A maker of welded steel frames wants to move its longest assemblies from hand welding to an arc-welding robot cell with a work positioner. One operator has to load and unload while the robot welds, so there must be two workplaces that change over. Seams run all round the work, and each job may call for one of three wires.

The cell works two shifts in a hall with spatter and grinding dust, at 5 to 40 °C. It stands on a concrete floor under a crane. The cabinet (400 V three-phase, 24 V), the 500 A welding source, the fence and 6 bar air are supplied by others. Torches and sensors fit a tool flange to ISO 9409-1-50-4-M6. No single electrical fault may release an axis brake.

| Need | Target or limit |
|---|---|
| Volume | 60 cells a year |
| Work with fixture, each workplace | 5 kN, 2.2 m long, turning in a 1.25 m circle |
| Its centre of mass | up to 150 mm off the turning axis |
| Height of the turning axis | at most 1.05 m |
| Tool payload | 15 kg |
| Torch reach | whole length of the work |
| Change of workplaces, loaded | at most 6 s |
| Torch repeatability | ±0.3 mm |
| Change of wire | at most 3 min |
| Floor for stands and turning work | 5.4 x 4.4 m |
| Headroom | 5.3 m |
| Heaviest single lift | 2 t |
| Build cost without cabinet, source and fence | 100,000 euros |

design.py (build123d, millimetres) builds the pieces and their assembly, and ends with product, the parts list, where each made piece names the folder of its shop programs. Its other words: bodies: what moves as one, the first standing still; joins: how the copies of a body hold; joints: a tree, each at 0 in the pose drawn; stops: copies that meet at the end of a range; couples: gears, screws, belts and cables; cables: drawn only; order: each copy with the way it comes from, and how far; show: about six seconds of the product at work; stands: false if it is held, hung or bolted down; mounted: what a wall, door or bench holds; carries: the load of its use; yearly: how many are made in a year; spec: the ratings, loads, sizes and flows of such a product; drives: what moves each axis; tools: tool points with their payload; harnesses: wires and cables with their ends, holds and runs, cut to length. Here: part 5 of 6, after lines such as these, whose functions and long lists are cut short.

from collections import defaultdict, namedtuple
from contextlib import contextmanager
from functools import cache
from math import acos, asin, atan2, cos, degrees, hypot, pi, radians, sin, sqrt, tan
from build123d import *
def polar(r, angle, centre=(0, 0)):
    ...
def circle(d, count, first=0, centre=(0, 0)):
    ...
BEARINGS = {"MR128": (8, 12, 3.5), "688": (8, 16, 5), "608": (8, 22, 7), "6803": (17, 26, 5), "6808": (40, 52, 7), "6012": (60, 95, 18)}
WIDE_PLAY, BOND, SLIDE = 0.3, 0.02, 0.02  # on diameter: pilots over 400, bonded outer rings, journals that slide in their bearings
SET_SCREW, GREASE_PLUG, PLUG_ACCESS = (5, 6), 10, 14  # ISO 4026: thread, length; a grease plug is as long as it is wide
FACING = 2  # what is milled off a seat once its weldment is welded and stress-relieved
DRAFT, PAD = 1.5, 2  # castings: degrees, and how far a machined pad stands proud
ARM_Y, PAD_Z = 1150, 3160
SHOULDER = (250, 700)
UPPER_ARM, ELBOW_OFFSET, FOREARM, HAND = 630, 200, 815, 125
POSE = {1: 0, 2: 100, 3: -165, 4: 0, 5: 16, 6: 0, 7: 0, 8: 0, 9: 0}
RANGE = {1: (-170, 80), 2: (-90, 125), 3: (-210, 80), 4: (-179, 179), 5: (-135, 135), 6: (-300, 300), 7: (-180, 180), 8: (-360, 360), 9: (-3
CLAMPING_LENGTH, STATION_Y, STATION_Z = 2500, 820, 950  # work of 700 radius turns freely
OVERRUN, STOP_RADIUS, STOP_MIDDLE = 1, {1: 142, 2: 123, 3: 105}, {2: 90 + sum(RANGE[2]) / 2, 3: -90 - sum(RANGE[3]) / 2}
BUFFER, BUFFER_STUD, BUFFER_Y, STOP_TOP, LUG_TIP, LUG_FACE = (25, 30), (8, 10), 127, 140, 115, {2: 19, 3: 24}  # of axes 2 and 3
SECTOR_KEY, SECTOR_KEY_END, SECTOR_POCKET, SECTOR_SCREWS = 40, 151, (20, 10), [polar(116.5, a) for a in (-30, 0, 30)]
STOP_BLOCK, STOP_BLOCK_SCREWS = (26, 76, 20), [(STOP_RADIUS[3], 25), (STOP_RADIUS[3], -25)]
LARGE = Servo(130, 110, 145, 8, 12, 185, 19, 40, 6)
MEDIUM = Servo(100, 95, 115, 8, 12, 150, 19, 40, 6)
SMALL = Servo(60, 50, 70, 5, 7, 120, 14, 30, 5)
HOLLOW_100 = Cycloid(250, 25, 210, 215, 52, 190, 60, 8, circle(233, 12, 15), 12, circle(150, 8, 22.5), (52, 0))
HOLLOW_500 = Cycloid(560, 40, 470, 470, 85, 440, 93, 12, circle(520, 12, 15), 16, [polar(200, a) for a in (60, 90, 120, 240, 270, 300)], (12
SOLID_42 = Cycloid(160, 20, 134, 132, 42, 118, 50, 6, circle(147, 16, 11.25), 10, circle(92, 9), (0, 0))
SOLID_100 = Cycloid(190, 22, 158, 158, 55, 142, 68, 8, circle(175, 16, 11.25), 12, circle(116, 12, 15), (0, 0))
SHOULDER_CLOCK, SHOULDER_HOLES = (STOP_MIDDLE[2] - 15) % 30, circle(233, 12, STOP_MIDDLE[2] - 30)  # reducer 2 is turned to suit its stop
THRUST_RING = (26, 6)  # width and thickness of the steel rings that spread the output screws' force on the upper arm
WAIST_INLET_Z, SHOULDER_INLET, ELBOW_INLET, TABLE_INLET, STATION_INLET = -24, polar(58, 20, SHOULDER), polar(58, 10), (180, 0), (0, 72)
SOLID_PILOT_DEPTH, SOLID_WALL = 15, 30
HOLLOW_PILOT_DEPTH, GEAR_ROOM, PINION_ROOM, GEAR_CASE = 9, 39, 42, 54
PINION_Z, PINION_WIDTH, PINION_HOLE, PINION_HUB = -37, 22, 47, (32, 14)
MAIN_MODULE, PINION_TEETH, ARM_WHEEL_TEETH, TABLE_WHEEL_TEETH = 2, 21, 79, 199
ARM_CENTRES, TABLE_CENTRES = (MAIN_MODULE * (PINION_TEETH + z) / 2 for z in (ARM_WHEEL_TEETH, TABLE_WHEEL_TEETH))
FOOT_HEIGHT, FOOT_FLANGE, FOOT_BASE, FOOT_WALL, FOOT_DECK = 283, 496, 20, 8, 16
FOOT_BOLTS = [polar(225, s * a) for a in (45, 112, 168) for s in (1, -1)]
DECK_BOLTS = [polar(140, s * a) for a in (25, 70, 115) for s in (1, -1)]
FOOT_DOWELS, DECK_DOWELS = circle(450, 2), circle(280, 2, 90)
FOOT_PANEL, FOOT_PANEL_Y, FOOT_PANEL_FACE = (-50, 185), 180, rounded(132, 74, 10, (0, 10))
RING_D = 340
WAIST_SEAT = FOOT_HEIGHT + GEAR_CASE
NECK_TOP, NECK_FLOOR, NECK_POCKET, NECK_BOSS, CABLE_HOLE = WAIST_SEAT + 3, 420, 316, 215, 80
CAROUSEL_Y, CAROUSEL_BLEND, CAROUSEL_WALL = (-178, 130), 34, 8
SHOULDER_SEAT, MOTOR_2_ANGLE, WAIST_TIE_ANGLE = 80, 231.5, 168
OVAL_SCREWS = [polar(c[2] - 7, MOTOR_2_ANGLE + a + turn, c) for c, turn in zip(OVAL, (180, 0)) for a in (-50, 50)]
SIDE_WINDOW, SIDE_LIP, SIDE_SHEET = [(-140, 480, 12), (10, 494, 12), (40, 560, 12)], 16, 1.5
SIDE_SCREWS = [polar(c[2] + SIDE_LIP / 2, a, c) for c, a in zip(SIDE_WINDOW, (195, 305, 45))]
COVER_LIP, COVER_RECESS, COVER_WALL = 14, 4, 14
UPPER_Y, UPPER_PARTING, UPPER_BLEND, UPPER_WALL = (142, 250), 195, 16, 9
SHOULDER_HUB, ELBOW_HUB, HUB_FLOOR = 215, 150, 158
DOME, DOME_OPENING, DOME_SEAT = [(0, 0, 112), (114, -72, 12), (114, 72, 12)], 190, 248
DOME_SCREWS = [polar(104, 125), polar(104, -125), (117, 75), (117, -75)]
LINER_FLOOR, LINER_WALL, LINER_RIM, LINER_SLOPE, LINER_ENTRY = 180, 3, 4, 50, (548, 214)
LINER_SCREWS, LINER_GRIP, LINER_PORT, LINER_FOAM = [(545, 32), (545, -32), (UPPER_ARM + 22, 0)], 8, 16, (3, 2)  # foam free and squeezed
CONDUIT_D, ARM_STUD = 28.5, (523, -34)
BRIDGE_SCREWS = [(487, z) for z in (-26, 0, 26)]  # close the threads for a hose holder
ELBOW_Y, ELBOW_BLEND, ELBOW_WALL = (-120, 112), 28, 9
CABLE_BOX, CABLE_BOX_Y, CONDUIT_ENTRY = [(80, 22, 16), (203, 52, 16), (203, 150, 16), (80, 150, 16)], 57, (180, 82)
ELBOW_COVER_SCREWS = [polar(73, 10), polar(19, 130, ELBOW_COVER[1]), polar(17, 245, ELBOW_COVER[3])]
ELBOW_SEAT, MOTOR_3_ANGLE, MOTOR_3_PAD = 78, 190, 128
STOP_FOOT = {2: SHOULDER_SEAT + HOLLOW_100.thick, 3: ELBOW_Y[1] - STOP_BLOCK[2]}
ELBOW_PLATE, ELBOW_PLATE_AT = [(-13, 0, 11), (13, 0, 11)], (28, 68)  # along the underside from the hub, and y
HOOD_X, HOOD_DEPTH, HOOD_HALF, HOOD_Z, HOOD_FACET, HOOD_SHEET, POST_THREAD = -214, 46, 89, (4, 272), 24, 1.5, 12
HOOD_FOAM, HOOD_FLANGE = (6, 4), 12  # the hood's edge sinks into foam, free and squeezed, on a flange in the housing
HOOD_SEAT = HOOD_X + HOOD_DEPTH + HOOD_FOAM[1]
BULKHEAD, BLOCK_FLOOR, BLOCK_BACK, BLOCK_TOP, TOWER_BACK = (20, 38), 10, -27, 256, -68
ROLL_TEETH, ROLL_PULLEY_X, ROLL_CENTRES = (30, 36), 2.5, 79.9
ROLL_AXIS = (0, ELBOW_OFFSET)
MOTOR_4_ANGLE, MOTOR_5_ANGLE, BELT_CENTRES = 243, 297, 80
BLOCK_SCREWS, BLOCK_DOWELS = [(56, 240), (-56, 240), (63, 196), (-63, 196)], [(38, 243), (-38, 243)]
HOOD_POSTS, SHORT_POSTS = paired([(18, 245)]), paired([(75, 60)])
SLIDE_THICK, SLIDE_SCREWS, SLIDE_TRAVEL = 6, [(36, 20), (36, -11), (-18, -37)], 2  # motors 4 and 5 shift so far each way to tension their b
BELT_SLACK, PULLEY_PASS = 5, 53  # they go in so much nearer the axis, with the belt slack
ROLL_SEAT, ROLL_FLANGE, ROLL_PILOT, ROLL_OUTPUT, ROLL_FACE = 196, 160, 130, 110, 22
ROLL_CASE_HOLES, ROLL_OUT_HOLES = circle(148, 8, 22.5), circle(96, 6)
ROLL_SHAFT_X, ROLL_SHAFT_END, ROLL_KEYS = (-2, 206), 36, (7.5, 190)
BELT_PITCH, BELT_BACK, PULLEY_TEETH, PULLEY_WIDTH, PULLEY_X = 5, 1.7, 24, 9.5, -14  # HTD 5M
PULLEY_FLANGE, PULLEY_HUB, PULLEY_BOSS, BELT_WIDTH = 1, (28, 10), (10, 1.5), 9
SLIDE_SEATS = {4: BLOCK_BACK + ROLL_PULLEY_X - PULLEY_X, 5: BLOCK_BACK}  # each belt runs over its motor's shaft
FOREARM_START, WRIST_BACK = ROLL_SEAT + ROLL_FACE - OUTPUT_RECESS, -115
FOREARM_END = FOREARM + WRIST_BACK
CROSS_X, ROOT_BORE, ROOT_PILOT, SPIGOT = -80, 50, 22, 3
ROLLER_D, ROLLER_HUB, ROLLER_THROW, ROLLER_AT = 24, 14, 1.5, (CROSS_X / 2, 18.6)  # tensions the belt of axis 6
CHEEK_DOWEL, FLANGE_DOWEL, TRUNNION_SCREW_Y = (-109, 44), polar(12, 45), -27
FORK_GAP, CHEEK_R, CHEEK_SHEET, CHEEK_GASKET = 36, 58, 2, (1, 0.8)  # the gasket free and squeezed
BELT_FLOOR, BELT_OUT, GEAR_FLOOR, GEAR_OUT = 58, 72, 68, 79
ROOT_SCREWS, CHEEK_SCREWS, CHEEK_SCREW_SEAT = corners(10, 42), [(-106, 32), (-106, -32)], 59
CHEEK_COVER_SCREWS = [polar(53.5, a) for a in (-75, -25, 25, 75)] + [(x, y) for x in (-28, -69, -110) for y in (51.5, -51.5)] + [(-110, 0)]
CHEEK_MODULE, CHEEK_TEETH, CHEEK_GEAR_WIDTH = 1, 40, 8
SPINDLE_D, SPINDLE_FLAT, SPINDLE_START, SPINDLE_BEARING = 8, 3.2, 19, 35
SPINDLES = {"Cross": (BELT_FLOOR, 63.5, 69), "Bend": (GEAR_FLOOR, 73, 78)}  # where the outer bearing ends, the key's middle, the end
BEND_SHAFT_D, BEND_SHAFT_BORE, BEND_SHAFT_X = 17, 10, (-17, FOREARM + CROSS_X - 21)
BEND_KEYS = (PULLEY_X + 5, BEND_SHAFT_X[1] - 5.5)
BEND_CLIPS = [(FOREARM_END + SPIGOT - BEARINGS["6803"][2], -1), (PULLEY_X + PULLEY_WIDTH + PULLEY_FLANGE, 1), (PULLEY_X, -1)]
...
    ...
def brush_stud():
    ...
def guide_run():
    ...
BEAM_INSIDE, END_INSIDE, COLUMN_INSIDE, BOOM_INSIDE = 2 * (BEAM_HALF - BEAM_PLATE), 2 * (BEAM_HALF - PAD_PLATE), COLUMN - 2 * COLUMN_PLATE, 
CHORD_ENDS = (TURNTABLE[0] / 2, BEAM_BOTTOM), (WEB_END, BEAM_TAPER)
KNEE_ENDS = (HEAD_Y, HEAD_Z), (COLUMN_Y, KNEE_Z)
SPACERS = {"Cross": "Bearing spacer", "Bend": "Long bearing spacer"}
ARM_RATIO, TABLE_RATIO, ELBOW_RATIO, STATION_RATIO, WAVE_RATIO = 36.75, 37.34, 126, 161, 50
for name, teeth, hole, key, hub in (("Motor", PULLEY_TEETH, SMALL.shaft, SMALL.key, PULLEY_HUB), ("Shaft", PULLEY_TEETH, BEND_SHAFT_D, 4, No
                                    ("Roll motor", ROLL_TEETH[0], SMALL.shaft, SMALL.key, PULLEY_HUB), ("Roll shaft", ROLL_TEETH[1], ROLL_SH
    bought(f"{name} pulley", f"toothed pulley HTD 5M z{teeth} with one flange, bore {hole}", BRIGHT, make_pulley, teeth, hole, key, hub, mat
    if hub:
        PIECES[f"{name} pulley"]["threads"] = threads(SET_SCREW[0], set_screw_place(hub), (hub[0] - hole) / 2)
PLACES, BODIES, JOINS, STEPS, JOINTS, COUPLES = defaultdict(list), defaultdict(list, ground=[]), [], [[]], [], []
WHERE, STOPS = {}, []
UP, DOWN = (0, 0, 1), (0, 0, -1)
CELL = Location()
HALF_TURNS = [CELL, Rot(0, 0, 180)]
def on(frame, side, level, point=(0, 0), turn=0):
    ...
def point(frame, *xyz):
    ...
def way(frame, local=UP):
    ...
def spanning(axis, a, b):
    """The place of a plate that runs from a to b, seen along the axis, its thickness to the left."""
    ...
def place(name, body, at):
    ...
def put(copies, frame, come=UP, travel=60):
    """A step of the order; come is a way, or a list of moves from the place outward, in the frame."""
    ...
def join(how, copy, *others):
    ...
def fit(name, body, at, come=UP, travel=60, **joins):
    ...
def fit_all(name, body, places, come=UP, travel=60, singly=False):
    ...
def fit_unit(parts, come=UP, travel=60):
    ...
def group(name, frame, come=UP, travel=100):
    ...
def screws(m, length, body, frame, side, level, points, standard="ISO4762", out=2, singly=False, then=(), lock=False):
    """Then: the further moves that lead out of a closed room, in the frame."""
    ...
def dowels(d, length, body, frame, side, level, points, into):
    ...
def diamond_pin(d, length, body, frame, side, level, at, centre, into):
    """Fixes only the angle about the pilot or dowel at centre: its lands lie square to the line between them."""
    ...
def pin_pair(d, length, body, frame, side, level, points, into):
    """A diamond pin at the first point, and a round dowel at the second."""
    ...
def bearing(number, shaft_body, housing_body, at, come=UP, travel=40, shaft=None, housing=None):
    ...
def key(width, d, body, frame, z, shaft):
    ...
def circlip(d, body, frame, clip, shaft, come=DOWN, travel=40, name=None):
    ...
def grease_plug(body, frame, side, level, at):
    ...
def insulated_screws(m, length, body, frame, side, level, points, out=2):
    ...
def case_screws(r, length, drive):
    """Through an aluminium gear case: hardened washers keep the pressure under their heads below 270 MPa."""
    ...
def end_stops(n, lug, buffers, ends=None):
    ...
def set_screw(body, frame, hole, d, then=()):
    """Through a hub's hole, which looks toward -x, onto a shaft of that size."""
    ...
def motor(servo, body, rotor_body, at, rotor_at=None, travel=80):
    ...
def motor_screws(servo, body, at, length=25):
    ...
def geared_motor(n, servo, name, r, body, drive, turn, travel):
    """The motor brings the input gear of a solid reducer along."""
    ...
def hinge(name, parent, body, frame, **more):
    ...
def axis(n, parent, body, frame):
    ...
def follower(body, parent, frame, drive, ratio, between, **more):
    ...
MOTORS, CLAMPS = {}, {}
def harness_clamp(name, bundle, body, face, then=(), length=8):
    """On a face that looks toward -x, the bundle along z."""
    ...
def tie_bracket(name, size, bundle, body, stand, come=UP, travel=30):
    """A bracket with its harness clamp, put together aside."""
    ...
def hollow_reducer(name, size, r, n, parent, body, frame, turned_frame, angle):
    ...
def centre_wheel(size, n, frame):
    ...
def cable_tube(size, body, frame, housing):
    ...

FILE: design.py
def input_stage(size, n, parent, frame, reducer, wheel, bracket, sockets):
    """Motor with its pinion, and tie bracket of a hollow axis; +x of the frame points to the motor."""
    teeth, centres, ratio = (TABLE_WHEEL_TEETH, TABLE_CENTRES, TABLE_RATIO) if size == "Table" else (ARM_WHEEL_TEETH, ARM_CENTRES, ARM_RATIO)
    face = frame * Pos(centres, 0, -GEAR_CASE)
    with group(f"motor {n}", face, DOWN, 260):
        MOTORS[n] = motor(LARGE, parent, f"rotor {n}", face * Rot(0, 0, sockets), face)
        pinion = fit("Pinion", f"rotor {n}", frame * Pos(centres, 0, PINION_Z))
        set_screw(f"rotor {n}", WHERE[pinion], set_screw_place(PINION_HUB), LARGE.shaft)
    motor_screws(LARGE, parent, face)
    stand = on(frame, "-Z", -GEAR_CASE, turn=180)
    tie_bracket(*bracket, parent, stand)
    screws(5, 10, parent, stand, "+Z", TIE_SHEET, shifted(TIE_HOLES, (0, TABLE_TIE_OUT * (size == "Table"))))
    follower(f"wheel {n}", parent, frame, f"axis {n}", -ratio, [reducer[2], reducer[1]], unit=True)
    follower(f"rotor {n}", parent, face, f"wheel {n}", -teeth / PINION_TEETH, [pinion, wheel])


def connector_panel(name, frame):
    with group(name, frame):
        panel = fit("Connector panel", "ground", frame)
        sockets = [fit(socket, "ground", frame * Pos(*p, PANEL[2])) for socket, p in zip(("Panel socket", "Signal socket"), SOCKETS)]
        screws(4, 8, "ground", frame, "+Z", PANEL[2] + 4, [p for s in SOCKETS for p in shifted(SOCKET_SCREWS, s)])
        back = on(frame, "-Z", 0, BOARD_AT)
        fit_all("Standoff", "ground", [back * Pos(*p) for p in BOARD_HOLES])
        board = fit("Brake board", "ground", back * Pos(0, 0, STANDOFF))
        screws(3, 8, "ground", back, "+Z", STANDOFF + BOARD[2], BOARD_HOLES, "ISO7380")
    screws(5, 12, "ground", frame, "+Z", PANEL[2], PANEL_SCREWS, "ISO7380", out=40)
    return sockets, board


def earth_brushes(n, body, drive):
    """They go in sideways behind their track, and are pushed against it."""
    fit("Brush pad", body, on(drive, "-X", CARRIER_FLAT, (0, BRUSH_SCREWS[0][1])))
    with group(f"brushes {n}", drive, [(0, 0, -3), (-100, 0, 0)]):
        cup = fit("Brush cup", body, drive)
        for p in BRUSHES:
            fit("Brush spring", body, drive * Pos(*p, BRUSH_CUP_Z + BRUSH_CUP_FLOOR))
            fit("Earth brush", body, drive * Pos(*p, BRUSH_CUP_Z), solder=cup)
        stud = fit("Brush stud", body, drive * brush_stud(), UP, 20)
    insulated_screws(8, 60, body, drive, "-X", CARRIER_FLAT - BRUSH_PAD - BRUSH_CUP[0], BRUSH_SCREWS)
    return stud


def anchors(name, frame, points):
    return fit_all(name, "ground", [frame * Pos(*p) for p in points], UP, 180, singly=True)


# ---- Pedestal with drive 7
TABLE = Rot(0, 0, POSE[7])
axis(7, "ground", "frame", Pos(0, 0, TABLE_SEAT + 24))
with group("pedestal", CELL):
    floor_plate = fit("Floor plate", "ground", CELL)
    front_face, back_face = (on(half, "-Y", PEDESTAL_WALL - PEDESTAL[1] / 2) for half in HALF_TURNS)
    walls = [fit("Pedestal front", "ground", front_face, weld=floor_plate), fit("Pedestal back", "ground", back_face, weld=floor_plate)]
    walls += [fit("Pedestal side", "ground", on(half, "+X", PEDESTAL[0] / 2 - PEDESTAL_WALL, (0, (PEDESTAL[2] + FLOOR_PLATE[2]) / 2)), weld=[floor_plate, *walls]) for half in HALF_TURNS]
    pocket_at = front_face * Pos(0, PEDESTAL_WINDOW_Z, -POCKET_DEPTH)
    fit("Cable pocket", "ground", pocket_at, (0, 1, 0), 330, weld=walls[0])
    pedestal_top = fit("Pedestal top", "ground", Pos(0, 0, PEDESTAL[2]), weld=walls)
    for name, (x, y) in LEAD_CLIPS.items():
        outward = 90 * round(degrees(atan2(y, x)) / 90)
        harness_clamp(name, 7, "ground", Pos(x, y, FLOOR_PLATE[2]) * Rot(0, 0, outward - 90) * Pos(0, -CLIP_SCREW, 0) * Rot(0, 90, 0), [(0, -80, 0), (100, 0, 0)])
    harness_clamp("return", WELD_LEAD, "ground", back_face * Plane((*RETURN_CLIP, 0), UP, (0, 1, 0)).location, [(-100, 0, 0), (0, 0, -200)])
    drive = Pos(0, 0, TABLE_SEAT)
    with group("drive 7", drive, DOWN, 450):
        reducer = hollow_reducer("Table", "Table", HOLLOW_500, 7, "ground", "frame", drive, TABLE * drive, 180)
        wheel = centre_wheel("Table", 7, drive * Rot(0, 0, 180))
        gear_case = fit("Table gear case", "ground", drive, DOWN)
        grease_plug("ground", drive, "-Z", -GEAR_CASE, TABLE_INLET)
    case_screws(HOLLOW_500, 100, drive)
    cable_tube("Table", "ground", drive, gear_case)
    fit("Brush post", "ground", CELL, DOWN, 300)
    screws(8, 60, "ground", drive, "-Z", 32 - GEAR_CASE - BRUSH_POST[2], BRUSH_POST_SCREWS)
    with group("return tube", at := TABLE * Pos(0, 0, RETURN_TUBE_Z[0]), DOWN, 500):
        return_tube = fit("Return tube", "frame", at)
        fit("Return track", "frame", at, DOWN, solder=return_tube)
        fit("Tube liner", "frame", at, UP, 250, glue=return_tube)
    table_stud = earth_brushes(7, "ground", table_brushes())
    input_stage("Table", 7, "ground", drive * Rot(0, 0, 180), reducer, wheel, ("table", "Table", 15), -90)
    safety_switch = fit("Safety switch", "ground", at := Pos(*SAFETY_SWITCH, PEDESTAL[2] + PEDESTAL_TOP[2]))
    screws(5, 20, "ground", at, "+Z", 11, SAFETY_SCREWS)
    zero_switch = fit("Zero switch", "ground", at := front_face * Pos(0, ZERO_SWITCH_Z, PEDESTAL_WALL))
    screws(5, 20, "ground", at, "+Z", 10, ZERO_SCREWS)
    return_socket, _ = fit_unit([(f"Weld return {part}", "ground", back_face * Pos(*RETURN_SOCKET, PEDESTAL_WALL)) for part in ("socket", "bush")])
    pocket_gland = fit("Cable gland", "ground", pocket_at, UP, 90)
mounted = [floor_plate, *anchors("Pedestal anchor", CELL, ANCHORS)]

# ---- Beam
with group("beam", CELL):
    turntable = fit("Turntable", "frame", TABLE * Pos(0, 0, TURNTABLE_Z))
    halves = [TABLE * half for half in HALF_TURNS]
    web = fit("Web", "frame", on(TABLE, "-Y", BEAM_PLATE - BEAM_HALF), weld=turntable)
    ribs = [fit("Rib", "frame", on(TABLE, "+X", s * x - BEAM_PLATE / 2, (0, RIB_Z)), (1, 0, 0), 200, weld=web) for x in RIB_X for s in (1, -1)]
    fit("Gland shelf", "frame", TABLE * Pos(0, 0, SHELF_Z), (0, 1, 0), 200, weld=ribs[:2])
    chords = [fit("Bottom chord", "frame", half * spanning("Y", *CHORD_ENDS), DOWN, weld=web) for half in halves]
    chords.append(fit("Top chord", "frame", TABLE * Pos(0, 0, BEAM_TOP - BEAM_PLATE), weld=[web, *ribs]))
    webs = [web, fit("Web", "frame", on(halves[1], "-Y", BEAM_PLATE - BEAM_HALF), weld=[turntable, *chords])]
    beam_pads = []
    for half, pair in zip(halves, (webs, webs[::-1])):
        pads = [fit("Beam pad", "frame", on(half, side, s * (BEAM_HALF - PAD_PLATE), (ARM_X, ARM_FLANGE_Z), turn), (-s, 0, 0), weld=w)
                for side, s, turn, w in (("-Y", -1, 0, pair[0]), ("+Y", 1, 180, pair[1]))]
        for z, come in ((BEAM_TAPER, DOWN), (BEAM_TOP - BEAM_PLATE, UP)):
            fit("End chord", "frame", half * Pos((WEB_END + BEAM_END - BEAM_PLATE) / 2, 0, z), come, weld=pads)
        fit("Beam end", "frame", on(half, "+X", BEAM_END - BEAM_PLATE, (0, (BEAM_TOP + BEAM_TAPER) / 2)), weld=pads)
        beam_pads.append(pads)
    for p in ACTUATORS:
        fit("Switch actuator", "frame", TABLE * Pos(*p, TURNTABLE_Z), DOWN, 10, glue=turntable)
    fit("Zero reflector", "frame", TABLE * Pos(*REFLECTOR, TURNTABLE_Z), DOWN, 10, glue=turntable)
screws(16, 40, "frame", TABLE, "+Z", BEAM_BOTTOM - 15, HOLLOW_500.out_holes)
by_hatch, at = [(0, 0, 40), (0, -200, 0)], TABLE * Pos(0, 0, BEAM_BOTTOM + BRUSH_PAD)
fit("Clamp pad", "frame", TABLE * Pos(0, 0, BEAM_BOTTOM), by_hatch)
with group("tube clamp", at, by_hatch):
    fit("Tube clamp", "frame", at, clamp=return_tube)
    return_studs = fit_all("Brush stud", "frame", [at * Pos(*p, TUBE_CLAMP[2][1]) for p in TUBE_CLAMP_STUDS], UP, 20)
screws(8, 40, "frame", at, "+X", TUBE_CLAMP_PINCH[1], [(TUBE_CLAMP_PINCH[0], TUBE_CLAMP[2][1] / 2)], out=36, then=by_hatch)
insulated_screws(8, 50, "frame", at, "+Z", TUBE_CLAMP[2][1], TUBE_CLAMP_SCREWS)
glands = fit_all("Servo gland", "frame", [TABLE * Pos(*p, SHELF_Z + SHELF_SHEET) for p in GLANDS], [(0, 0, 40), (0, -160, 0)])
RIB_GLANDS = {}
for n, s, half in ((8, -1, halves[1]), (9, 1, halves[0])):
    for kind, z in RIB_GLAND_Z.items():
        for x, (opening, height) in zip(RIB_X, ((0, BEAM_CAP[1] if z > SHELF_Z else HATCH_Z), BEAM_CAP)):
            side = "+X" if opening > x else "-X"
            gland = RIB_GLANDS[kind, n, x] = place(f"{kind} gland", "frame", on(half, side, x + WAYS[side][0] * BEAM_PLATE / 2, (0, z)))
            put([gland], TABLE, [(s * (opening - x) / 2, 0, 0), (s * (opening - x) / 2, 0, height - z), (0, -160, 0)])


# ---- Cross arms, headstocks and tail bearings
def cross_arm(name, frame, flange):
    plate = fit("Arm flange", "frame", flange)
    return fit(name, "frame", frame, (0, 1, 0), weld=plate)


def bolt_cross_arm(tube, frame, flange, pad, inner, end):
    dowels(12, 40, "frame", flange, "+Z", -20, ARM_DOWELS, pad)
    screws(16, 45, "frame", flange, "+Z", ARM_FLANGE[2], ARM_BOLTS, "ISO4017", singly=True)
    half = ARM_TUBE / 2
    CAPS.extend((cap, at, tube) for cap, at in (("Hand hole cap", on(frame, inner, half * WAYS[inner][0], (HAND_HOLE_Y, -25))), ("Hand hole cap", on(frame, "-Z", -half, (0, HAND_HOLE_Y))),
                                                ("Sight hole cap", on(frame, "+Z", half, (0, end - 70))), ("Sight hole cap", on(frame, "-Z", -half, (0, end - 70)))))


def faceplate(body, at):
    fit("Hub insulator", body, at)
    fit("Faceplate", body, at)
    insulated_screws(12, 35, body, at, "+Z", FACEPLATE_THICK - FACEPLATE_POCKET[1], SOLID_100.out_holes, 40)
    ledge = at * Pos(0, LEDGE_Z, FACEPLATE_THICK)
    LEDGES.append(fit("Fixture ledge", body, ledge))
    screws(12, 60, body, ledge, "+Z", LEDGE[2] - 27, LEDGE_SCREWS, out=40)
    return ledge


CAPS = [("Hand hole cap", on(half, "-Y", -BEAM_HALF, (s * BEAM_CAP[0], BEAM_CAP[1])), w) for half, w in zip(halves, webs) for s in (1, -1)]
CAPS += [("Service cap", WHERE[wall] * Pos(0, 0, PEDESTAL_WALL), wall) for wall in walls[2:]]
HEADS, LEDGES, BRUSH_STUDS, ARM_GLANDS = {}, [], {}, {}
for n, half, head_pad, tail_pad in ((8, halves[1], beam_pads[1][1], beam_pads[0][0]), (9, halves[0], beam_pads[0][1], beam_pads[1][0])):
    head, tail = (half * Pos(s * ARM_X, STATION_Y, STATION_Z) * Rot(ARM_RISE, 0, 0) for s in (1, -1))
    head_flange, tail_flange = (on(half, "+Y", BEAM_HALF, (s * ARM_X, ARM_FLANGE_Z)) for s in (1, -1))
    back = CLAMPING_LENGTH / 2 + FACEPLATE_THICK
    head_plate, tail_plate = on(half, "-X", back, (STATION_Y, STATION_Z), 180 + POSE[n]), on(half, "+X", -back, (STATION_Y, STATION_Z))
    station, spindle_body, HEADS[n] = f"station {n}", f"tail {n}", head

    with group(f"drive arm {n}", head_flange):
        tube = cross_arm("Drive arm", head, head_flange)
        end_plate = fit("Headstock plate", "frame", on(head, "+Y", DRIVE_ARM_END), weld=tube)
    bolt_cross_arm(tube, head, head_flange, head_pad, "-X", DRIVE_ARM_END)
    dowels(8, 24, "frame", head, "+Y", -CUBE / 2 - 12, circle(240, 2), end_plate)
    cube = fit("Headstock", "frame", head, (0, 1, 0))
    CAPS.append(("Headstock cap", on(head, "+Y", CUBE / 2 - 6), cube))
    screws(12, 35, "frame", head, "+Y", 18 - CUBE / 2, CUBE_BOLTS)
    drive = on(head, "-X", -CUBE / 2)
    reducer = fit_unit([("Station reducer case", "frame", drive), ("Station reducer output", station, head_plate * Pos(0, 0, HUB_FACE - SOLID_100.face))])
    grease_plug(station, head_plate, "+Z", HUB_FACE, SOLID_100.port)
    grease_plug("frame", head, "+X", SOLID_WALL - CUBE / 2, STATION_INLET)
    screws(8, 40, "frame", drive, "+Z", SOLID_100.thick, SOLID_100.case_holes)
    gear, face = geared_motor(n, LARGE, "Station", SOLID_100, "frame", drive, 180, 410)
    pin_pair(8, 24, "frame", drive, "+Z", -12, CARRIER_DOWELS, cube)
    with group(f"brush carrier {n}", drive, UP, 80):
        carrier = fit("Brush carrier", "frame", drive)
        fit("Zero bush", "frame", drive * Pos(*polar(STATION_ZERO, ARM_RISE - 90), CARRIER_LENGTH - ZERO_BUSH[1]), UP, 30, press=carrier)
    screws(8, 50, "frame", drive, "+Z", CARRIER_LENGTH - CARRIER_SUNK, CARRIER_SCREWS)
    fit("Zero pin", "frame", drive * zero_pin_rest(), rests=carrier)
    ledge = faceplate(station, head_plate)
    BRUSH_STUDS[n] = earth_brushes(n, "frame", drive)
    ARM_GLANDS[n] = fit("Weld gland", "frame", on(head, "-X", -ARM_TUBE / 2, WELD_ENTRY), UP, 20)
    under = on(ledge, "-Y", -LEDGE[1] / 2)
    with group(f"fixture rest {n}", under):
        rest = fit("Fixture rest", station, under)
        fit("Fixture tab", station, ledge * Pos(0, -LEDGE[1] / 2 - REST[2], 180), (0, -1, 0), weld=rest)
    screws(8, 25, station, under, "+Z", REST[2], REST_SCREWS)
    axis(n, "frame", station, drive * Pos(0, 0, 24))
    follower(f"rotor {n}", "frame", face, f"axis {n}", STATION_RATIO, [gear, reducer[1]], unit=True)

    with group(f"tail arm {n}", tail_flange):
        tube = cross_arm("Tail arm", tail, tail_flange)
        end_plate = fit("Tail arm end", "frame", on(tail, "+Y", TAIL_ARM_END), weld=tube)
        fit("Tail pad", "frame", wall := on(tail, "+X", ARM_TUBE / 2), weld=tube)
    bolt_cross_arm(tube, tail, tail_flange, tail_pad, "+X", TAIL_ARM_END)
    CAPS.append(("Tail cap", on(tail, "+Y", TAIL_ARM_END + 6), end_plate))
    quill_body = f"quill {n}"
    with group(f"tail bearing {n}", wall, UP, 120):
        housing = fit("Tail housing", "frame", wall)
        with group(quill_body, wall, DOWN, 120):
            quill = fit("Tail quill", quill_body, wall)
            rings = [bearing("6012", spindle_body, quill_body, on(wall, side, z), DOWN, housing=quill)[0] for side, z in zip(("+Z", "-Z"), QUILL_Z)]
        ring = fit("Tail ring", "frame", on(wall, "-Z", TAIL_BACK))
        screws(5, 16, "frame", wall, "-Z", TAIL_BACK - 5, TAIL_RING_SCREWS)
        spindle = fit("Tail spindle", spindle_body, wall * Rot(0, 0, -ARM_RISE), UP, 140, press=rings)
        circlip(BEARINGS["6012"][0], spindle_body, wall, TAIL_CLIP, spindle)
    screws(10, 35, "frame", wall, "+Z", TAIL_LENGTH - TAIL_SUNK, TAIL_SCREWS, out=80)
    faceplate(spindle_body, tail_plate)
    # The fixture shifts the quill and turns the spindle
    JOINTS.append({"name": quill_body, "type": "slide", "on": "frame", "moves": quill_body, "at": point(wall), "axis": way(wall), "range": [-TAIL_FLOAT, TAIL_FLOAT], "holds_by": "load"})
    STOPS += [{"joint": quill_body, "at": s * TAIL_FLOAT, "between": [quill, stop]} for s, stop in ((-1, ring), (1, housing))]
    hinge(spindle_body, quill_body, spindle_body, wall * Pos(0, 0, QUILL_Z[1] - 9), holds_by="load")

# ---- Column and boom
with group("column", CELL):
    base = Pos(0, COLUMN_Y + COLUMN / 2, 0)
    column_foot = fit("Column foot", "ground", base)
    flanks = [(on(CELL, "+X", COLUMN_INSIDE / 2), UP), (on(CELL, "+X", -COLUMN / 2), DOWN)]
    sides = [fit("Column side", "ground", at, come, weld=column_foot) for at, come in flanks]
    for half in HALF_TURNS:
        fit("Column face", "ground", on(base * half, "+Y", COLUMN_INSIDE / 2, (0, (KNEE_Z + COLUMN_FOOT[2]) / 2)), weld=[column_foot, *sides])
    cheeks = [fit("Head side", "ground", at, come, weld=side) for (at, come), side in zip(flanks, sides)]
    fit("Knee plate", "ground", spanning("X", *KNEE_ENDS), DOWN, weld=cheeks)
    ends = [fit("Head front", "ground", on(CELL, "-Y", HEAD_Y + COLUMN_PLATE, (0, (PAD_Z + HEAD_Z + 10) / 2)), weld=cheeks),
            fit("Head back", "ground", on(base, "+Y", COLUMN_INSIDE / 2, (0, (PAD_Z + KNEE_Z) / 2)), weld=cheeks)]
    column_cap = fit("Column cap", "ground", Pos(0, CAP_Y, PAD_Z), weld=cheeks + ends)
    outrigger = fit("Outrigger", "ground", on(CELL, "-X", -COLUMN / 2, (OUTRIGGER_Y, OUTRIGGER_Z)), weld=sides[1])
    leg = fit("Outrigger leg", "ground", Pos(LEG_X, OUTRIGGER_Y, SERVICE_SHELF[2]), DOWN, weld=outrigger)
    fit("Leg foot", "ground", Pos(LEG_X, OUTRIGGER_Y, 0), DOWN, weld=leg)
    shelf = Pos(0, OUTRIGGER_Y, OUTRIGGER_Z + OUTRIGGER_TUBE / 2)
    fit("Service shelf", "ground", shelf * Pos(SERVICE_X, 0, 0), weld=outrigger)
mounted += [column_foot, *anchors("Floor anchor", base, COLUMN_ANCHORS)]
earth_studs = fit_all("Earth stud", "ground", [Pos(*EARTH_STUD, FLOOR_PLATE[2]), base * Pos(*EARTH_STUD, COLUMN_FOOT[2])], UP, 15)
CAPS.append(("Outrigger cap", WHERE[outrigger] * Pos(0, 0, OUTRIGGER), outrigger))
for name, x, holes in (("Torch cleaner", CLEANER_X, CLEANER_SCREWS), ("Wire cutter", CUTTER_X, CUTTER_SCREWS)):
    fit(name, "ground", at := shelf * Pos(x, 0, SERVICE_SHELF[2]), UP, 130)
    screws(8, 20, "ground", at, "+Z", 10, holes)
fit("Air service unit", "ground", at := on(CELL, "-X", -COLUMN / 2, AIR_UNIT, 180))
screws(8, 20, "ground", at, "+Z", 10, AIR_SCREWS)

dowels(12, 30, "ground", Pos(0, CAP_Y, 0), "+Z", BOOM_Z - 17, CAP_DOWELS, column_cap)
with group("boom", CELL):
    boom_floor = fit("Boom floor", "ground", Pos(0, 0, BOOM_Z))
    arm_pad = fit("Arm pad", "ground", on(CELL, "+Z", PAD_Z, (0, ARM_Y), 180), DOWN, weld=boom_floor)
    sides = [fit("Boom side", "ground", on(CELL, "+X", x), (0, 1, 0), weld=boom_floor) for x in (BOOM_INSIDE / 2, -BOOM_HALF)]
    fit("Boom nose", "ground", spanning("X", BOOM_SIDE[4], BOOM_SIDE[0]), DOWN, weld=sides)
    fit("Boom back", "ground", spanning("X", *BOOM_SIDE[1:3]) * Pos(-6, 0, 0), DOWN, weld=[boom_floor, *sides])
    BOOM_TOP_AT = spanning("X", *BOOM_SIDE[2:4])
    CAPS.append(("Service cap", on(BOOM_TOP_AT, "-Z", 0, BOOM_SERVICE), fit("Boom top", "ground", BOOM_TOP_AT, DOWN, weld=sides)))
    fit("Bar deck", "ground", Pos(0, BAR_Y, BOOM_SIDE[4][1]), weld=sides)
    posts = [fit("Mast post", "ground", Pos(s * MAST_X, MAST_Y, BOOM_Z + BOOM_FLOOR), weld=boom_floor) for s in (1, -1)]
    slope, run, guides = degrees(atan2(BRACE_Z[1] - BRACE_Z[0], 2 * MAST_X)), guide_run(), []
    for s, half in zip((1, -1), HALF_TURNS):
        fit("Mast brace", "ground", on(Pos(0, MAST_Y, sum(BRACE_Z) / 2) * half, "-Y", -MAST_TUBE / 2, turn=slope), weld=posts)
        lean = Rot(0, 0, degrees(atan2(run.Y, s * run.X))) * Rot(0, run.get_angle(Vector(UP)), 0)
        guides.append(fit("Guide tube", "ground", Pos(s * GUIDE_FOOT[0], GUIDE_FOOT[1], BOOM_Z + BOOM_FLOOR) * lean, weld=boom_floor))
for guide in guides:
    fit("Tube cap", "ground", WHERE[guide] * Pos(0, 0, round(run.length)), UP, 15, press=guide)
screws(16, 40, "ground", Pos(0, CAP_Y, 0), "+Z", BOOM_Z + BOOM_FLOOR, CAP_BOLTS)
for k, p in enumerate(SUPPLY_CLAMPS):
    harness_clamp(f"boom {k}", SUPPLY_D[k], "ground", BOOM_TOP_AT * Pos(*p) * Rot(0, -90, 0))
fit("Air vessel", "ground", at := on(CELL, "+X", BOOM_HALF, (ARM_Y, 3240)))
screws(8, 20, "ground", at, "+Z", 10, AIR_SCREWS)

# ---- The arm's links, each in the frame of its own axis
FOOT_AT = Pos(0, ARM_Y, PAD_Z + FACING) * Rot(0, 180, 0)
CAROUSEL_AT = FOOT_AT * Rot(0, 0, POSE[1])
UPPER_AT = CAROUSEL_AT * Pos(SHOULDER[0], 0, SHOULDER[1]) * Rot(0, POSE[2] - 90, 0)
ELBOW_AT = UPPER_AT * Pos(UPPER_ARM, 0, 0) * Rot(0, POSE[3] + 90, 0)
FOREARM_AT = ELBOW_AT * Pos(0, 0, ELBOW_OFFSET) * Rot(POSE[4], 0, 0)
FORK_AT = FOREARM_AT * Pos(FOREARM, 0, 0)
HAND_AT = FORK_AT * Rot(0, POSE[5], 0)
TOOL_AT = HAND_AT * Rot(POSE[6], 0, 0)
GEAR_SIDE, BELT_SIDE = on(FORK_AT, "+Y", 0), on(FORK_AT, "-Y", 0)
BLOCK_AT, ROLL_AT = on(ELBOW_AT, "+X", 0), on(ELBOW_AT, "+X", 0, ROLL_AXIS, MOTOR_4_ANGLE)
BEND_SHAFT_AT, TWIST_SHAFT_AT = on(FOREARM_AT, "+X", 0, turn=6), on(FOREARM_AT, "+X", 0, turn=9)  # half a tooth of their bevel pinions
APEX, TURNED_OVER = (Pos(0, 0, z) * Rot(180, 0, 0) for z in (FOREARM + CROSS_X, PULLEY_WIDTH))


def cross_spindle(body, housing_body, at, housing, bevel, kind="Cross"):
    """Two bearings, a spindle and its bevel gear, in a cheek or in the trunnion."""
    (floor, key_at, _), width = SPINDLES[kind], BEARINGS["688"][2]
    first, _ = bearing("688", body, housing_body, at * Pos(0, 0, SPINDLE_BEARING), housing=housing)
    fit(SPACERS[kind], housing_body, at * Pos(0, 0, SPINDLE_BEARING + width), UP, 40)
    second, _ = bearing("688", body, housing_body, at * Pos(0, 0, floor - width), housing=housing)
    spindle = fit(f"{kind} spindle", body, at, glue=[first, second])
    key(2, SPINDLE_D, body, at, key_at, spindle)
    return spindle, fit(bevel, body, at, DOWN, 20, glue=spindle)

def build_wrist():
    hand_at, shaft_at, cross = HAND_AT * Rot(0, 90, 0), on(HAND_AT, "+X", 0, turn=9), Pos(CROSS_X, 0, 0)
    outer = Pos(0, 0, GEAR_FLOOR + 1)
    cheek = fit("Gear cheek", "forearm", GEAR_SIDE)
    spindle, bend_bevel = cross_spindle("bend spindle", "forearm", GEAR_SIDE * cross, cheek, "Bend bevel gear", "Bend")
    case, output, wave = fit_unit([("Bend reducer case", "forearm", GEAR_SIDE), ("Bend reducer output", "hand", on(HAND_AT, "+Y", 0)), ("Bend wave generator", "wave 5", GEAR_SIDE)])
    screws(4, 20, "forearm", GEAR_SIDE, "+Z", BEND_TOP, BEND_CASE_HOLES)
    pin, = dowels(8, 24, "forearm", GEAR_SIDE, "+Z", BEND_SEAT, [(CROSS_X / 2, 0)], case)
    wave_gear = fit("Cheek gear", "wave 5", GEAR_SIDE * outer, glue=wave)
    spindle_gear = fit("Cheek gear", "bend spindle", GEAR_SIDE * cross * outer, glue=spindle)
    idler_at = GEAR_SIDE * Pos(CROSS_X / 2, 0, 0) * outer
    _, ring = bearing("688", "forearm", "idler", idler_at * Pos(0, 0, 1.5), shaft=pin)
    idler = fit("Idler gear", "idler", idler_at * Rot(0, 0, 180 / CHEEK_TEETH), glue=ring)
    hand = fit("Hand", "hand", hand_at, (0, -1, 0))
    screws(6, 16, "hand", HAND_AT, "-Y", HAND_FLOOR, BEND_OUT_HOLES)
    with group("hand shaft", shaft_at, UP, 90):
        shaft = fit("Hand shaft", "wave 6", shaft_at)
        circlip(SPINDLE_D, "wave 6", shaft_at, HAND_CLIP, shaft)
        ring, _ = bearing("608", "wave 6", "hand", shaft_at * Pos(0, 0, HAND_BEARING), DOWN, housing=hand)
        join("glue", ring, shaft)
        fit("Pinion spacer", "wave 6", shaft_at * Pos(0, 0, HAND_PINION_BACK), DOWN, 20)
    fit("Hand sleeve", "hand", hand_at, UP, 70)
    hand_bevel = fit("Twist bevel pinion", "wave 6", shaft_at, [(0, 0, -10), (*polar(-60, -9), 0)], glue=shaft)
    twist = fit_unit([("Twist reducer case", "hand", hand_at * Pos(0, 0, HAND_END)), ("Twist reducer output", "tool", TOOL_AT * Rot(0, 90, 0) * Pos(0, 0, HAND_END)),
                      ("Twist wave generator", "wave 6", shaft_at * Pos(0, 0, HAND_END))])
    join("glue", twist[2], shaft)
    screws(3, 25, "hand", hand_at, "+Z", HAND_END + 16, TWIST_CASE_HOLES)
    trunnion_at = on(HAND_AT, "-Y", 0)
    with group("trunnion", trunnion_at):
        trunnion = fit("Trunnion", "hand", trunnion_at)
        hand_spindle, trunnion_bevel = cross_spindle("hand spindle", "hand", trunnion_at, trunnion, "Twist bevel gear")
    fit("Set screw", "hand", on(hand_at, "+X", (40 - SLIDE) / 2 + SET_SCREW[1], (TRUNNION_SCREW_Y, 0)), UP, 20)
    with group("wrist root", BELT_SIDE):
        root = fit("Wrist root", "forearm", BELT_SIDE)
        for side in (GEAR_SIDE, BELT_SIDE):
            dowels(5, 16, "forearm", side, "+Z", FORK_GAP - 8, [CHEEK_DOWEL], root)
    screws(6, 35, "forearm", GEAR_SIDE, "+Z", CHEEK_SCREW_SEAT, CHEEK_SCREWS)
    with group("belt cheek", BELT_SIDE):
        cheek = fit("Belt cheek", "forearm", BELT_SIDE)
        twist_spindle, twist_bevel = cross_spindle("twist spindle", "forearm", BELT_SIDE * cross, cheek, "Twist bevel gear")
    screws(6, 35, "forearm", BELT_SIDE, "+Z", CHEEK_SCREW_SEAT, CHEEK_SCREWS)
    bearing("6808", "hand", "forearm", BELT_SIDE * Pos(0, 0, FORK_GAP + 2), housing=cheek)  # floats on the trunnion
    track = Pos(0, 0, SPINDLES["Cross"][2] - PULLEY_WIDTH)
    driven = fit("Cheek pulley", "hand spindle", trunnion_at * track, glue=hand_spindle)
    belt = fit("Twist belt", "forearm", BELT_SIDE * cross * track)
    pulleys = [fit("Cheek pulley", "twist spindle", BELT_SIDE * cross * track * TURNED_OVER, DOWN), driven]  # one screw frees it, and the belt
    fit("Washer screw", "twist spindle", BELT_SIDE * cross * track * Pos(0, 0, PULLEY_WIDTH), UP, 10)
    roller_at = BELT_SIDE * Pos(*ROLLER_AT, BELT_FLOOR)
    fit_unit([("Tension hub", "forearm", roller_at), ("Tension roller", "tension roller", roller_at)])
    screws(4, 16, "forearm", roller_at, "+Z", 7, [(ROLLER_THROW, 0)])
    hinge("tension roller", "forearm", "tension roller", roller_at * Pos(0, 0, 6), holds_by="load")  # the belt's back turns it
    for face in (GEAR_SIDE * Pos(0, 0, GEAR_OUT), BELT_SIDE * Pos(0, 0, BELT_OUT)):
        fit("Cheek gasket", "forearm", face)
        fit("Cheek cover", "forearm", face * Pos(0, 0, CHEEK_GASKET[1]))
        screws(3, 10, "forearm", face, "+Z", CHEEK_GASKET[1] + CHEEK_SHEET, CHEEK_COVER_SCREWS, "ISO7380")
    for name, body, frame in (("Wrist root", "forearm", BELT_SIDE), ("Gear cheek", "forearm", GEAR_SIDE), ("Hand", "hand", hand_at)):
        fit_all("Wrist grease plug", body, [frame * at for at, *_ in port_places(name)], UP, 22, singly=True)
    axis(5, "forearm", "hand", GEAR_SIDE * Pos(0, 0, BEND_NOSE + 6))
    axis(6, "hand", "tool", shaft_at * Pos(0, 0, HAND_END + 10))
    follower("wave 5", "forearm", GEAR_SIDE * Pos(0, 0, BEND_TOP + 2), "axis 5", -WAVE_RATIO, [wave, output], unit=True)
    follower("idler", "forearm", idler_at * Pos(0, 0, 4), "wave 5", -1, [idler, wave_gear])
    follower("bend spindle", "forearm", GEAR_SIDE * cross * Pos(0, 0, 46), "idler", -1, [spindle_gear, idler])
    follower("wave 6", "hand", shaft_at * Pos(0, 0, 28), "axis 6", -WAVE_RATIO, [twist[2], twist[1]], unit=True)
    follower("hand spindle", "hand", GEAR_SIDE * Pos(0, 0, -46), "wave 6", 1, [trunnion_bevel, hand_bevel])
    follower("twist spindle", "forearm", GEAR_SIDE * cross * Pos(0, 0, -46), "hand spindle", None, pulleys, belt=belt)
    return bend_bevel, twist_bevel


def build_forearm():
    forearm = fit("Forearm", "forearm", FOREARM_AT)
    seat_at, output_at = on(ELBOW_AT, "+X", ROLL_SEAT, ROLL_AXIS), on(FOREARM_AT, "+X", ROLL_SEAT)
    _, output, wave = fit_unit([("Roll reducer case", "elbow", seat_at), ("Roll reducer output", "forearm", output_at), ("Roll wave generator", "roll shaft", ROLL_AT * Pos(0, 0, ROLL_SEAT))], DOWN)
    screws(6, 50, "forearm", output_at, "-Z", -16, ROLL_OUT_HOLES)
    with group("roll shaft", ROLL_AT, DOWN):
        roll_shaft = fit("Roll shaft", "roll shaft", ROLL_AT, glue=wave)
        for z in ROLL_KEYS:
            key(4, ROLL_SHAFT_END, "roll shaft", ROLL_AT, z, roll_shaft)
        bearing("6803", "bend shaft", "roll shaft", ROLL_AT, DOWN, housing=roll_shaft)
        bearing("6803", "bend shaft", "roll shaft", ROLL_AT * Pos(0, 0, ROLL_SHAFT_X[1] - BEARINGS["6803"][2]), housing=roll_shaft)
    with group("bend shaft", BEND_SHAFT_AT, UP, 740):
        bend_shaft = fit("Bend shaft", "bend shaft", BEND_SHAFT_AT)  # located by its front bearing; it floats in the other two
        circlip(BEND_SHAFT_D, "bend shaft", BEND_SHAFT_AT, BEND_CLIPS[0], bend_shaft, UP, name="Spiral ring")  # the forearm's bore has no room for lugs
        front, _ = bearing("6803", "bend shaft", "forearm", BEND_SHAFT_AT * Pos(0, 0, BEND_CLIPS[0][0]), housing=forearm)
        join("glue", front, bend_shaft)
        fit("Bend shim", "bend shaft", BEND_SHAFT_AT * Pos(0, 0, FOREARM_END + SPIGOT))
        for x, come in zip(STEADY_X, (DOWN, UP)):
            fit("Steady bush", "bend shaft", BEND_SHAFT_AT * Pos(0, 0, x), come, 270, glue=bend_shaft)
        key(4, BEND_SHAFT_D, "bend shaft", BEND_SHAFT_AT, BEND_KEYS[1], bend_shaft)
        bend_pinion = fit("Bend bevel pinion", "bend shaft", BEND_SHAFT_AT * APEX, DOWN, glue=bend_shaft)
        nose, _ = bearing("MR128", "twist shaft", "bend shaft", BEND_SHAFT_AT * Pos(0, 0, BEND_SHAFT_X[1]), housing=bend_pinion)
    circlip(BEND_SHAFT_D, "bend shaft", BEND_SHAFT_AT, BEND_CLIPS[1], bend_shaft)
    key(4, BEND_SHAFT_D, "bend shaft", BEND_SHAFT_AT, BEND_KEYS[0], bend_shaft)
    twist_shaft = fit("Twist shaft", "twist shaft", TWIST_SHAFT_AT, UP, 780, glue=nose)
    fit("Twist shim", "twist shaft", TWIST_SHAFT_AT * Pos(0, 0, BEND_SHAFT_X[1] + BEARINGS["MR128"][2]))
    twist_pinion = fit("Twist bevel pinion", "twist shaft", TWIST_SHAFT_AT * APEX, DOWN, glue=twist_shaft)
    with group("wrist", FORK_AT, (1, 0, 0)):
        bend_bevel, twist_bevel = build_wrist()
    screws(6, 20, "forearm", FORK_AT, "+X", WRIST_BACK + 8, ROOT_SCREWS, out=30, singly=True)
    axis(4, "elbow", "forearm", seat_at * Pos(0, 0, 8))
    follower("roll shaft", "elbow", ROLL_AT * Pos(0, 0, BULKHEAD[0] + 3), "axis 4", -WAVE_RATIO, [wave, output], unit=True)
    follower("bend shaft", "forearm", BEND_SHAFT_AT * Pos(0, 0, FOREARM_END), "bend spindle", 1, [bend_pinion, bend_bevel])
    follower("twist shaft", "forearm", TWIST_SHAFT_AT * Pos(0, 0, BEND_SHAFT_X[1] + 2), "twist spindle", -1, [twist_pinion, twist_bevel])
    return roll_shaft, bend_shaft, twist_shaft


def belt_motor(n, name, x):
    """Goes in near the axis, so that its pulley enters the slack belt; then it is drawn outward to tension it, and its slide is clamped."""
    (centre, angle, side), level = BELT_MOTORS[n], SLIDE_SEATS[n] - SLIDE_THICK
    face, rotor = on(BLOCK_AT, "+Z", level, centre, -90), f"rotor {n}"
    with group(f"motor {n}", BLOCK_AT, [(*polar(-BELT_SLACK, angle), 0), (0, 0, -260)]):
        fit("Motor slide", "elbow", face * Rot(0, 0, 90) if side > 0 else on(BLOCK_AT, "-Z", SLIDE_SEATS[n], centre, 180))
        MOTORS[n] = motor(SMALL, "elbow", rotor, face)
        motor_screws(SMALL, "elbow", face, 12)
        pulley = fit(name, rotor, face * Pos(0, 0, x - level), glue=MOTORS[n][3])
        set_screw(rotor, WHERE[pulley], set_screw_place(PULLEY_HUB), SMALL.shaft)
    screws(5, 16, "elbow", BLOCK_AT, "-Z", level, slide_screws(n))
    return pulley, face


def build_wrist_drive(roll_shaft, bend_shaft, twist_shaft):
    bearing("6808", "roll shaft", "elbow", ROLL_AT * Pos(0, 0, BULKHEAD[0]), DOWN, 270, roll_shaft, elbow)
    roll_pulley = fit("Roll shaft pulley", "roll shaft", ROLL_AT * Pos(0, 0, ROLL_PULLEY_X) * TURNED_OVER, UP, 260)
    circlip(ROLL_SHAFT_END, "roll shaft", ROLL_AT, ROLL_CLIP, roll_shaft, travel=250)
    roll_belt = fit("Roll belt", "elbow", ROLL_AT * Pos(0, 0, ROLL_PULLEY_X), DOWN, 260)
    bend_pulley = fit("Shaft pulley", "bend shaft", BEND_SHAFT_AT * Pos(0, 0, PULLEY_X) * TURNED_OVER, UP, 240)
    circlip(BEND_SHAFT_D, "bend shaft", BEND_SHAFT_AT, BEND_CLIPS[2], bend_shaft, travel=240)
    fit("Shaft coupling hub", "twist shaft", TWIST_SHAFT_AT, DOWN, 220)
    set_screw("twist shaft", TWIST_SHAFT_AT, coupling_screw(False), SPINDLE_D, [(0, 0, -220)])
    bend_belt = fit("Bend belt", "elbow", on(BLOCK_AT, "+Z", PULLEY_X, ROLL_AXIS, MOTOR_5_ANGLE), DOWN, 240)
    pin_pair(6, 20, "elbow", BLOCK_AT, "-Z", BULKHEAD[0] + 10, BLOCK_DOWELS, elbow)
    face_6 = on(BLOCK_AT, "+Z", TOWER_BACK, ROLL_AXIS, 180)
    fit("Motor block", "elbow", BLOCK_AT, DOWN, 270)
    screws(6, 50, "elbow", BLOCK_AT, "-Z", BLOCK_BACK + 10, BLOCK_SCREWS)
    pulley_4, face_4 = belt_motor(4, "Roll motor pulley", ROLL_PULLEY_X)
    pulley_5, face_5 = belt_motor(5, "Motor pulley", PULLEY_X)
    with group("motor 6", BLOCK_AT, DOWN, 210):
        MOTORS[6] = motor(SMALL, "elbow", "twist shaft", face_6, TWIST_SHAFT_AT * Pos(0, 0, TOWER_BACK))
        fit("Motor coupling hub", "twist shaft", TWIST_SHAFT_AT)
        set_screw("twist shaft", TWIST_SHAFT_AT, coupling_screw(True), SMALL.shaft)
    motor_screws(SMALL, "elbow", face_6, 16)
    fit_all("Hood post", "elbow", [on(BLOCK_AT, "-Z", BLOCK_BACK, p) for p in HOOD_POSTS], UP, 220)
    fit_all("Short hood post", "elbow", [on(BLOCK_AT, "-Z", HOOD_SEAT, p) for p in SHORT_POSTS], UP, 80)
    follower("rotor 4", "elbow", face_4, "roll shaft", None, [pulley_4, roll_pulley], belt=roll_belt)
    follower("rotor 5", "elbow", face_5, "bend shaft", None, [pulley_5, bend_pulley], belt=bend_belt)


dowels(12, 40, "ground", FOOT_AT, "+Z", -22, FOOT_DOWELS, arm_pad)
with group("arm", CELL, DOWN):
    carousel = fit("Carousel", "carousel", CAROUSEL_AT)
    stand = on(CAROUSEL_AT, "+Z", NECK_FLOOR, turn=WAIST_TIE_ANGLE)
    tie_bracket("waist", "Short", 18, "carousel", stand, [way(Rot(0, 0, -WAIST_TIE_ANGLE), move) for move in ((0, 0, 40), (190, 0, 110), (0, -260, 0))])
    screws(5, 25, "carousel", CAROUSEL_AT, "-Z", WAIST_SEAT + HOLLOW_100.face + 7, tie_holes(WAIST_TIE_ANGLE))
    put([place("Nut M5", "carousel", stand * Pos(*p, TIE_SHEET)) for p in TIE_HOLES], CAROUSEL_AT, [(0, 0, 100), (190, 0, 70), (0, -260, 0)])
    drive = FOOT_AT * Pos(0, 0, WAIST_SEAT)
    with group("reducer 1", drive, DOWN):
        reducer = hollow_reducer("Waist", "Arm", HOLLOW_100, 1, "ground", "carousel", drive, CAROUSEL_AT * Pos(0, 0, WAIST_SEAT), 180)
    screws(12, 60, "carousel", CAROUSEL_AT, "-Z", WAIST_SEAT + 18, HOLLOW_100.out_holes)
    wheel = centre_wheel("Arm", 1, drive * Rot(0, 0, 180))
    with group("waist ring", drive, DOWN):
        ring = fit("Waist ring", "ground", drive)
        grease_plug("ground", drive, "+Y", RING_D / 2 - 1, (0, WAIST_INLET_Z))
        pin = fit("Waist stop", "ground", drive * Pos(-STOP_RADIUS[1], 0, 0), press=ring)
        end_stops(1, carousel, 2 * [fit("Buffer sleeve", "ground", WHERE[pin], UP, 30, press=pin)], (RANGE[1][0], -RANGE[1][0]))
        pin_pair(12, 30, "ground", drive, "-Z", 16 - GEAR_CASE, DECK_DOWELS, ring)
    case_screws(HOLLOW_100, 50, drive)
    axis(1, "ground", "carousel", drive * Pos(0, 0, 24))
    cable_tube("Arm", "ground", drive, ring)
    input_stage("Arm", 1, "ground", drive * Rot(0, 0, 180), reducer, wheel, ("foot", "Tall", 20), 90)

    drive, toward_motor = on(CAROUSEL_AT, "+Y", SHOULDER_SEAT, SHOULDER), Rot(0, 0, -MOTOR_2_ANGLE)
    with group("reducer 2", drive):
        reducer = hollow_reducer("Shoulder", "Arm", HOLLOW_100, 2, "carousel", "upper arm", drive * Rot(0, 0, SHOULDER_CLOCK), on(UPPER_AT, "+Y", SHOULDER_SEAT), -MOTOR_2_ANGLE - SHOULDER_CLOCK)
        wheel = centre_wheel("Arm", 2, drive * toward_motor)
    screws(8, 40, "carousel", drive, "+Z", HOLLOW_100.thick, SHOULDER_HOLES[len(SECTOR_SCREWS):])
    with group("shoulder stop", at := drive * Rot(0, 0, STOP_MIDDLE[2]) * Pos(0, 0, HOLLOW_100.thick)):
        fit("Shoulder stop", "carousel", at)
        buffers = fit_all("Buffer", "carousel", [at * p for p in buffer_seats(2)], UP, 15, singly=True)
    screws(8, 60, "carousel", at, "+Z", STOP_TOP - STOP_FOOT[2] - SECTOR_POCKET[1], SECTOR_SCREWS)  # they end short of the pinion
    axis(2, "carousel", "upper arm", drive * Pos(0, 0, 24))
    grease_plug("carousel", CAROUSEL_AT, "-Y", SHOULDER_SEAT - GEAR_CASE, SHOULDER_INLET)
    cable_tube("Arm", "carousel", drive, carousel)
    input_stage("Arm", 2, "carousel", drive * toward_motor, reducer, wheel, ("shoulder", "Shoulder", 16), 0)
    upper_arm = fit("Upper arm", "upper arm", UPPER_AT, (0, 1, 0), 100)
    end_stops(2, upper_arm, buffers[::-1])
    fit("Shoulder thrust ring", "upper arm", on(UPPER_AT, "+Y", HUB_FLOOR), UP, 100)
    screws(12, 45, "upper arm", UPPER_AT, "+Y", HUB_FLOOR + THRUST_RING[1], HOLLOW_100.out_holes)
    stand = on(UPPER_AT, "+Y", HUB_FLOOR + THRUST_RING[1], turn=UPPER_TIE_ANGLE)
    tie_bracket("upper arm", "Upper arm", 16, "upper arm", stand, travel=100)
    screws(5, 8, "upper arm", stand, "+Z", TIE_SHEET, TIE_HOLES, lock=True)
    fit("Elbow thrust ring", "upper arm", on(UPPER_AT, "+Y", HUB_FLOOR, (UPPER_ARM, 0)), UP, 100)
    screws(5, 8, "upper arm", UPPER_AT, "+Y", UPPER_Y[1], BRIDGE_SCREWS, "ISO7380")
    arm_stud = fit("Earth stud", "upper arm", on(UPPER_AT, "+Y", HUB_FLOOR, ARM_STUD), UP, 110)

    drive, output_at = on(ELBOW_AT, "+Y", ELBOW_SEAT), on(UPPER_AT, "+Y", ELBOW_SEAT, (UPPER_ARM, 0))
    with group("elbow", drive, DOWN):
        elbow = fit("Elbow housing", "elbow", ELBOW_AT)
        reducer = fit_unit([("Elbow reducer case", "elbow", drive), ("Elbow reducer output", "upper arm", output_at)])
        screws(6, 35, "elbow", drive, "+Z", SOLID_42.thick, SOLID_42.case_holes)
        fit("Elbow stop", "elbow", at := on(ELBOW_AT, "+Y", STOP_FOOT[3], turn=STOP_MIDDLE[3]))
        screws(10, 30, "elbow", at, "+Z", STOP_BLOCK[2] / 2, STOP_BLOCK_SCREWS)
        end_stops(3, upper_arm, fit_all("Buffer", "elbow", [at * p for p in buffer_seats(3)], UP, 15, singly=True))
        grease_plug("upper arm", output_at, "+Z", SOLID_42.face, SOLID_42.port)
        grease_plug("elbow", ELBOW_AT, "-Y", ELBOW_SEAT - SOLID_WALL, ELBOW_INLET)
        gear, face = geared_motor(3, MEDIUM, "Elbow", SOLID_42, "elbow", drive, -MOTOR_3_ANGLE, 250)
        fitting = fit("Conduit fitting", "elbow", on(ELBOW_AT, "+Y", CABLE_BOX_Y - 2, CONDUIT_ENTRY), UP, 20)
    screws(10, 50, "upper arm", output_at, "+Z", HUB_FLOOR + THRUST_RING[1] - ELBOW_SEAT, SOLID_42.out_holes)
    axis(3, "upper arm", "elbow", drive * Pos(0, 0, 24))
    follower("rotor 3", "elbow", face, "axis 3", -ELBOW_RATIO, [gear, reducer[1]], unit=True)

    with group("forearm", FOREARM_AT, (1, 0, 0), 280):
        shafts = build_forearm()
    screws(5, 30, "elbow", ELBOW_AT, "+X", ROLL_SEAT + 18, shifted(ROLL_CASE_HOLES, ROLL_AXIS), out=20, singly=True)
    build_wrist_drive(*shafts)
    flange_at = TOOL_AT * Rot(0, 90, 0)
    diamond_pin(4, 10, "tool", flange_at, "+Z", HAND_END + 18, FLANGE_DOWEL, (0, 0), "Twist reducer output-1")
    tool_flange = fit("Tool flange", "tool", flange_at * Pos(0, 0, HAND))
    screws(4, 12, "tool", flange_at, "+Z", HAND - 8, TWIST_OUT_HOLES)
    fit("Foot", "ground", FOOT_AT, DOWN, 220)
    screws(10, 35, "ground", FOOT_AT, "-Z", FOOT_HEIGHT - FOOT_DECK + PAD, DECK_BOLTS)
screws(16, 40, "ground", FOOT_AT, "+Z", FOOT_BASE - PAD, FOOT_BOLTS, singly=True)

# ---- With the harnesses in place, panels, covers and caps close the openings
foot_sockets, foot_board = connector_panel("foot panel", on(FOOT_AT, "+Y", FOOT_PANEL_Y, FOOT_PANEL))
pedestal_sockets, pedestal_board = connector_panel("pedestal panel", back_face * Pos(0, PEDESTAL_WINDOW_Z, PEDESTAL_WALL))
for name, body, frame, y, holes in (("Carousel cover", "carousel", CAROUSEL_AT, CAROUSEL_Y[0], OVAL_SCREWS), ("Elbow cover", "elbow", ELBOW_AT, ELBOW_Y[0], ELBOW_COVER_SCREWS)):
    fit(name, body, at := on(frame, "-Y", y + COVER_RECESS))
    screws(4, 12, body, at, "+Z", 3, holes, "ISO7380")
for layer, name in enumerate(("Side gasket", "Side cover"), 1):
    fit(name, "carousel", on(CAROUSEL_AT, "-Y", CAROUSEL_Y[1] + layer * SIDE_SHEET), DOWN)
screws(4, 10, "carousel", CAROUSEL_AT, "+Y", CAROUSEL_Y[1] + 2 * SIDE_SHEET, SIDE_SCREWS, "ISO7380")
for at in rim_places():
    screws(8, 12, "carousel", CAROUSEL_AT * at, "+Z", 0, CENTRE)
fit("Liner gasket", "upper arm", on(UPPER_AT, "+Y", UPPER_Y[1]), glue=upper_arm)

with group("pocket liner", UPPER_AT, (0, 1, 0), 110):
    liner = fit("Pocket liner", "upper arm", UPPER_AT)
    liner_fitting = fit("Conduit fitting", "upper arm", at := UPPER_AT * liner_entry().location, UP, 20)
    fit("Lock nut", "upper arm", on(at, "-Z", -LINER_WALL), UP, 10)
    fit("Grease cap", "upper arm", on(UPPER_AT, "+Y", LINER_FLOOR, (UPPER_ARM, 0)), UP, 15, press=liner)
screws(5, 16, "upper arm", UPPER_AT, "+Y", HUB_FLOOR + LINER_GRIP, LINER_SCREWS, out=80)
fit("Shoulder dome", "upper arm", at := on(UPPER_AT, "+Y", DOME_SEAT))
screws(4, 10, "upper arm", at, "+Z", 3, DOME_SCREWS, "ISO7380", out=40)
fit("Elbow plate", "elbow", at := ELBOW_AT * elbow_plate_place())
screws(4, 10, "elbow", at, "+Z", SIDE_SHEET, ELBOW_PLATE, "ISO7380")
fit("Hood gasket", "elbow", BLOCK_AT * Pos(0, 0, HOOD_SEAT - HOOD_FOAM[0]), DOWN, 80, glue=elbow)
with group("motor hood", BLOCK_AT, DOWN):
    hood_back = fit("Hood back", "elbow", BLOCK_AT * Pos(0, 0, HOOD_X))
    fit("Motor hood", "elbow", BLOCK_AT * Pos(0, HOOD_Z[1], HOOD_X) * Rot(90, 0, 0), DOWN, 280, weld=hood_back)
screws(4, 12, "elbow", BLOCK_AT, "-Z", HOOD_X, HOOD_POSTS + SHORT_POSTS, "ISO7380")
for head in HEADS.values():
    for side in ("+X", "+Z"):
        fit("Headstock lid", "frame", at := on(head, side, CUBE / 2 - 6))
        screws(5, 12, "frame", at, "+Z", 3, LID_SCREWS, "ISO7380")
for half in halves:
    fit("Hatch", "frame", at := on(half, "-Y", -BEAM_HALF, (0, HATCH_Z)))
    screws(5, 12, "frame", at, "+Z", HATCH[2], HATCH_SCREWS, "ISO7380")
for name, at, holder_of in CAPS:
    fit(name, "frame" if holder_of in BODIES["frame"] else "ground", at, UP, 15, press=holder_of)
for head in HEADS.values():
    screws(5, 12, "frame", head, "+Y", CUBE / 2 - 3, CAP_SCREWS, "ISO7380")

# ---- Collision sensor and torch
diamond_pin(6, 20, "tool", flange_at, "+Z", HAND - 10, TOOL_PIN, (0, 0), tool_flange)
sensor, _ = fit_unit([("Collision sensor base", "tool", flange_at), ("Collision sensor head", "tool", flange_at)])
screws(6, 25, "tool", flange_at, "+Z", HAND + 14, TOOL_HOLES)
bracket_at = on(TOOL_AT, "-Y", 0)
torch_bracket = fit("Torch bracket", "tool", bracket_at, (1, 0, 0))
screws(6, 70, "tool", bracket_at, "+X", SENSOR_END + BRACKET_GRIP, SENSOR_HOLES)
TORCH_PLACE = bracket_at * Pos(*TORCH_AT) * Rot(0, 0, TORCH_LEAN)
pin_pair(6, 20, "tool", TORCH_PLACE, "-Z", 12 - BRACKET_WIDTH / 2, TORCH_DOWELS, torch_bracket)
fit_unit([(f"Torch {part}", "tool", TORCH_PLACE) for part in ("body", "ring", "nut", "neck")], DOWN)
screws(8, 25, "tool", TORCH_PLACE, "-Z", -BRACKET_WIDTH / 2 - 10, TORCH_SCREWS)
torch_plug = fit("Torch coupling", "tool", on(TORCH_PLACE, "-X", TORCH_SEAT), UP, 45)
fit("Plug latch", "tool", TORCH_PLACE * torch_latch(), UP, 20)

# ---- Crossbar with feeders, docks and hangers
BAR_AT = Pos(0, BAR_Y, BAR_Z)
with group("crossbar", CELL):
    fit("Crossbar", "ground", BAR_AT)
    top_nuts = [x + u for x in FEEDER_X for u, _ in FEEDER_SCREWS]
    front_nuts = [x + u for x in DOCK_X for u, _ in DOCK_SCREWS] + [x + u for x, *_ in HANGERS for u, _ in CLAMP_SCREWS]
    for side, level, row in (("+Z", BAR / 2, top_nuts), ("-Y", -BAR / 2, front_nuts)):
        for x in sorted(row):
            fit("Slot nut", "ground", on(BAR_AT, side, level, (x, 0)), (1, 0, 0), BAR_LENGTH / 2 - x + 20)
fit_all("Bar bush", "ground", [BAR_AT * Pos(*p, BAR / 2) for p in BAR_BOLTS], UP, 70)
screws(10, 80, "ground", BAR_AT, "+Z", BAR / 2 + BAR_BUSH_FLANGE[1], BAR_BOLTS)
FEEDERS, DOCKS = [], []
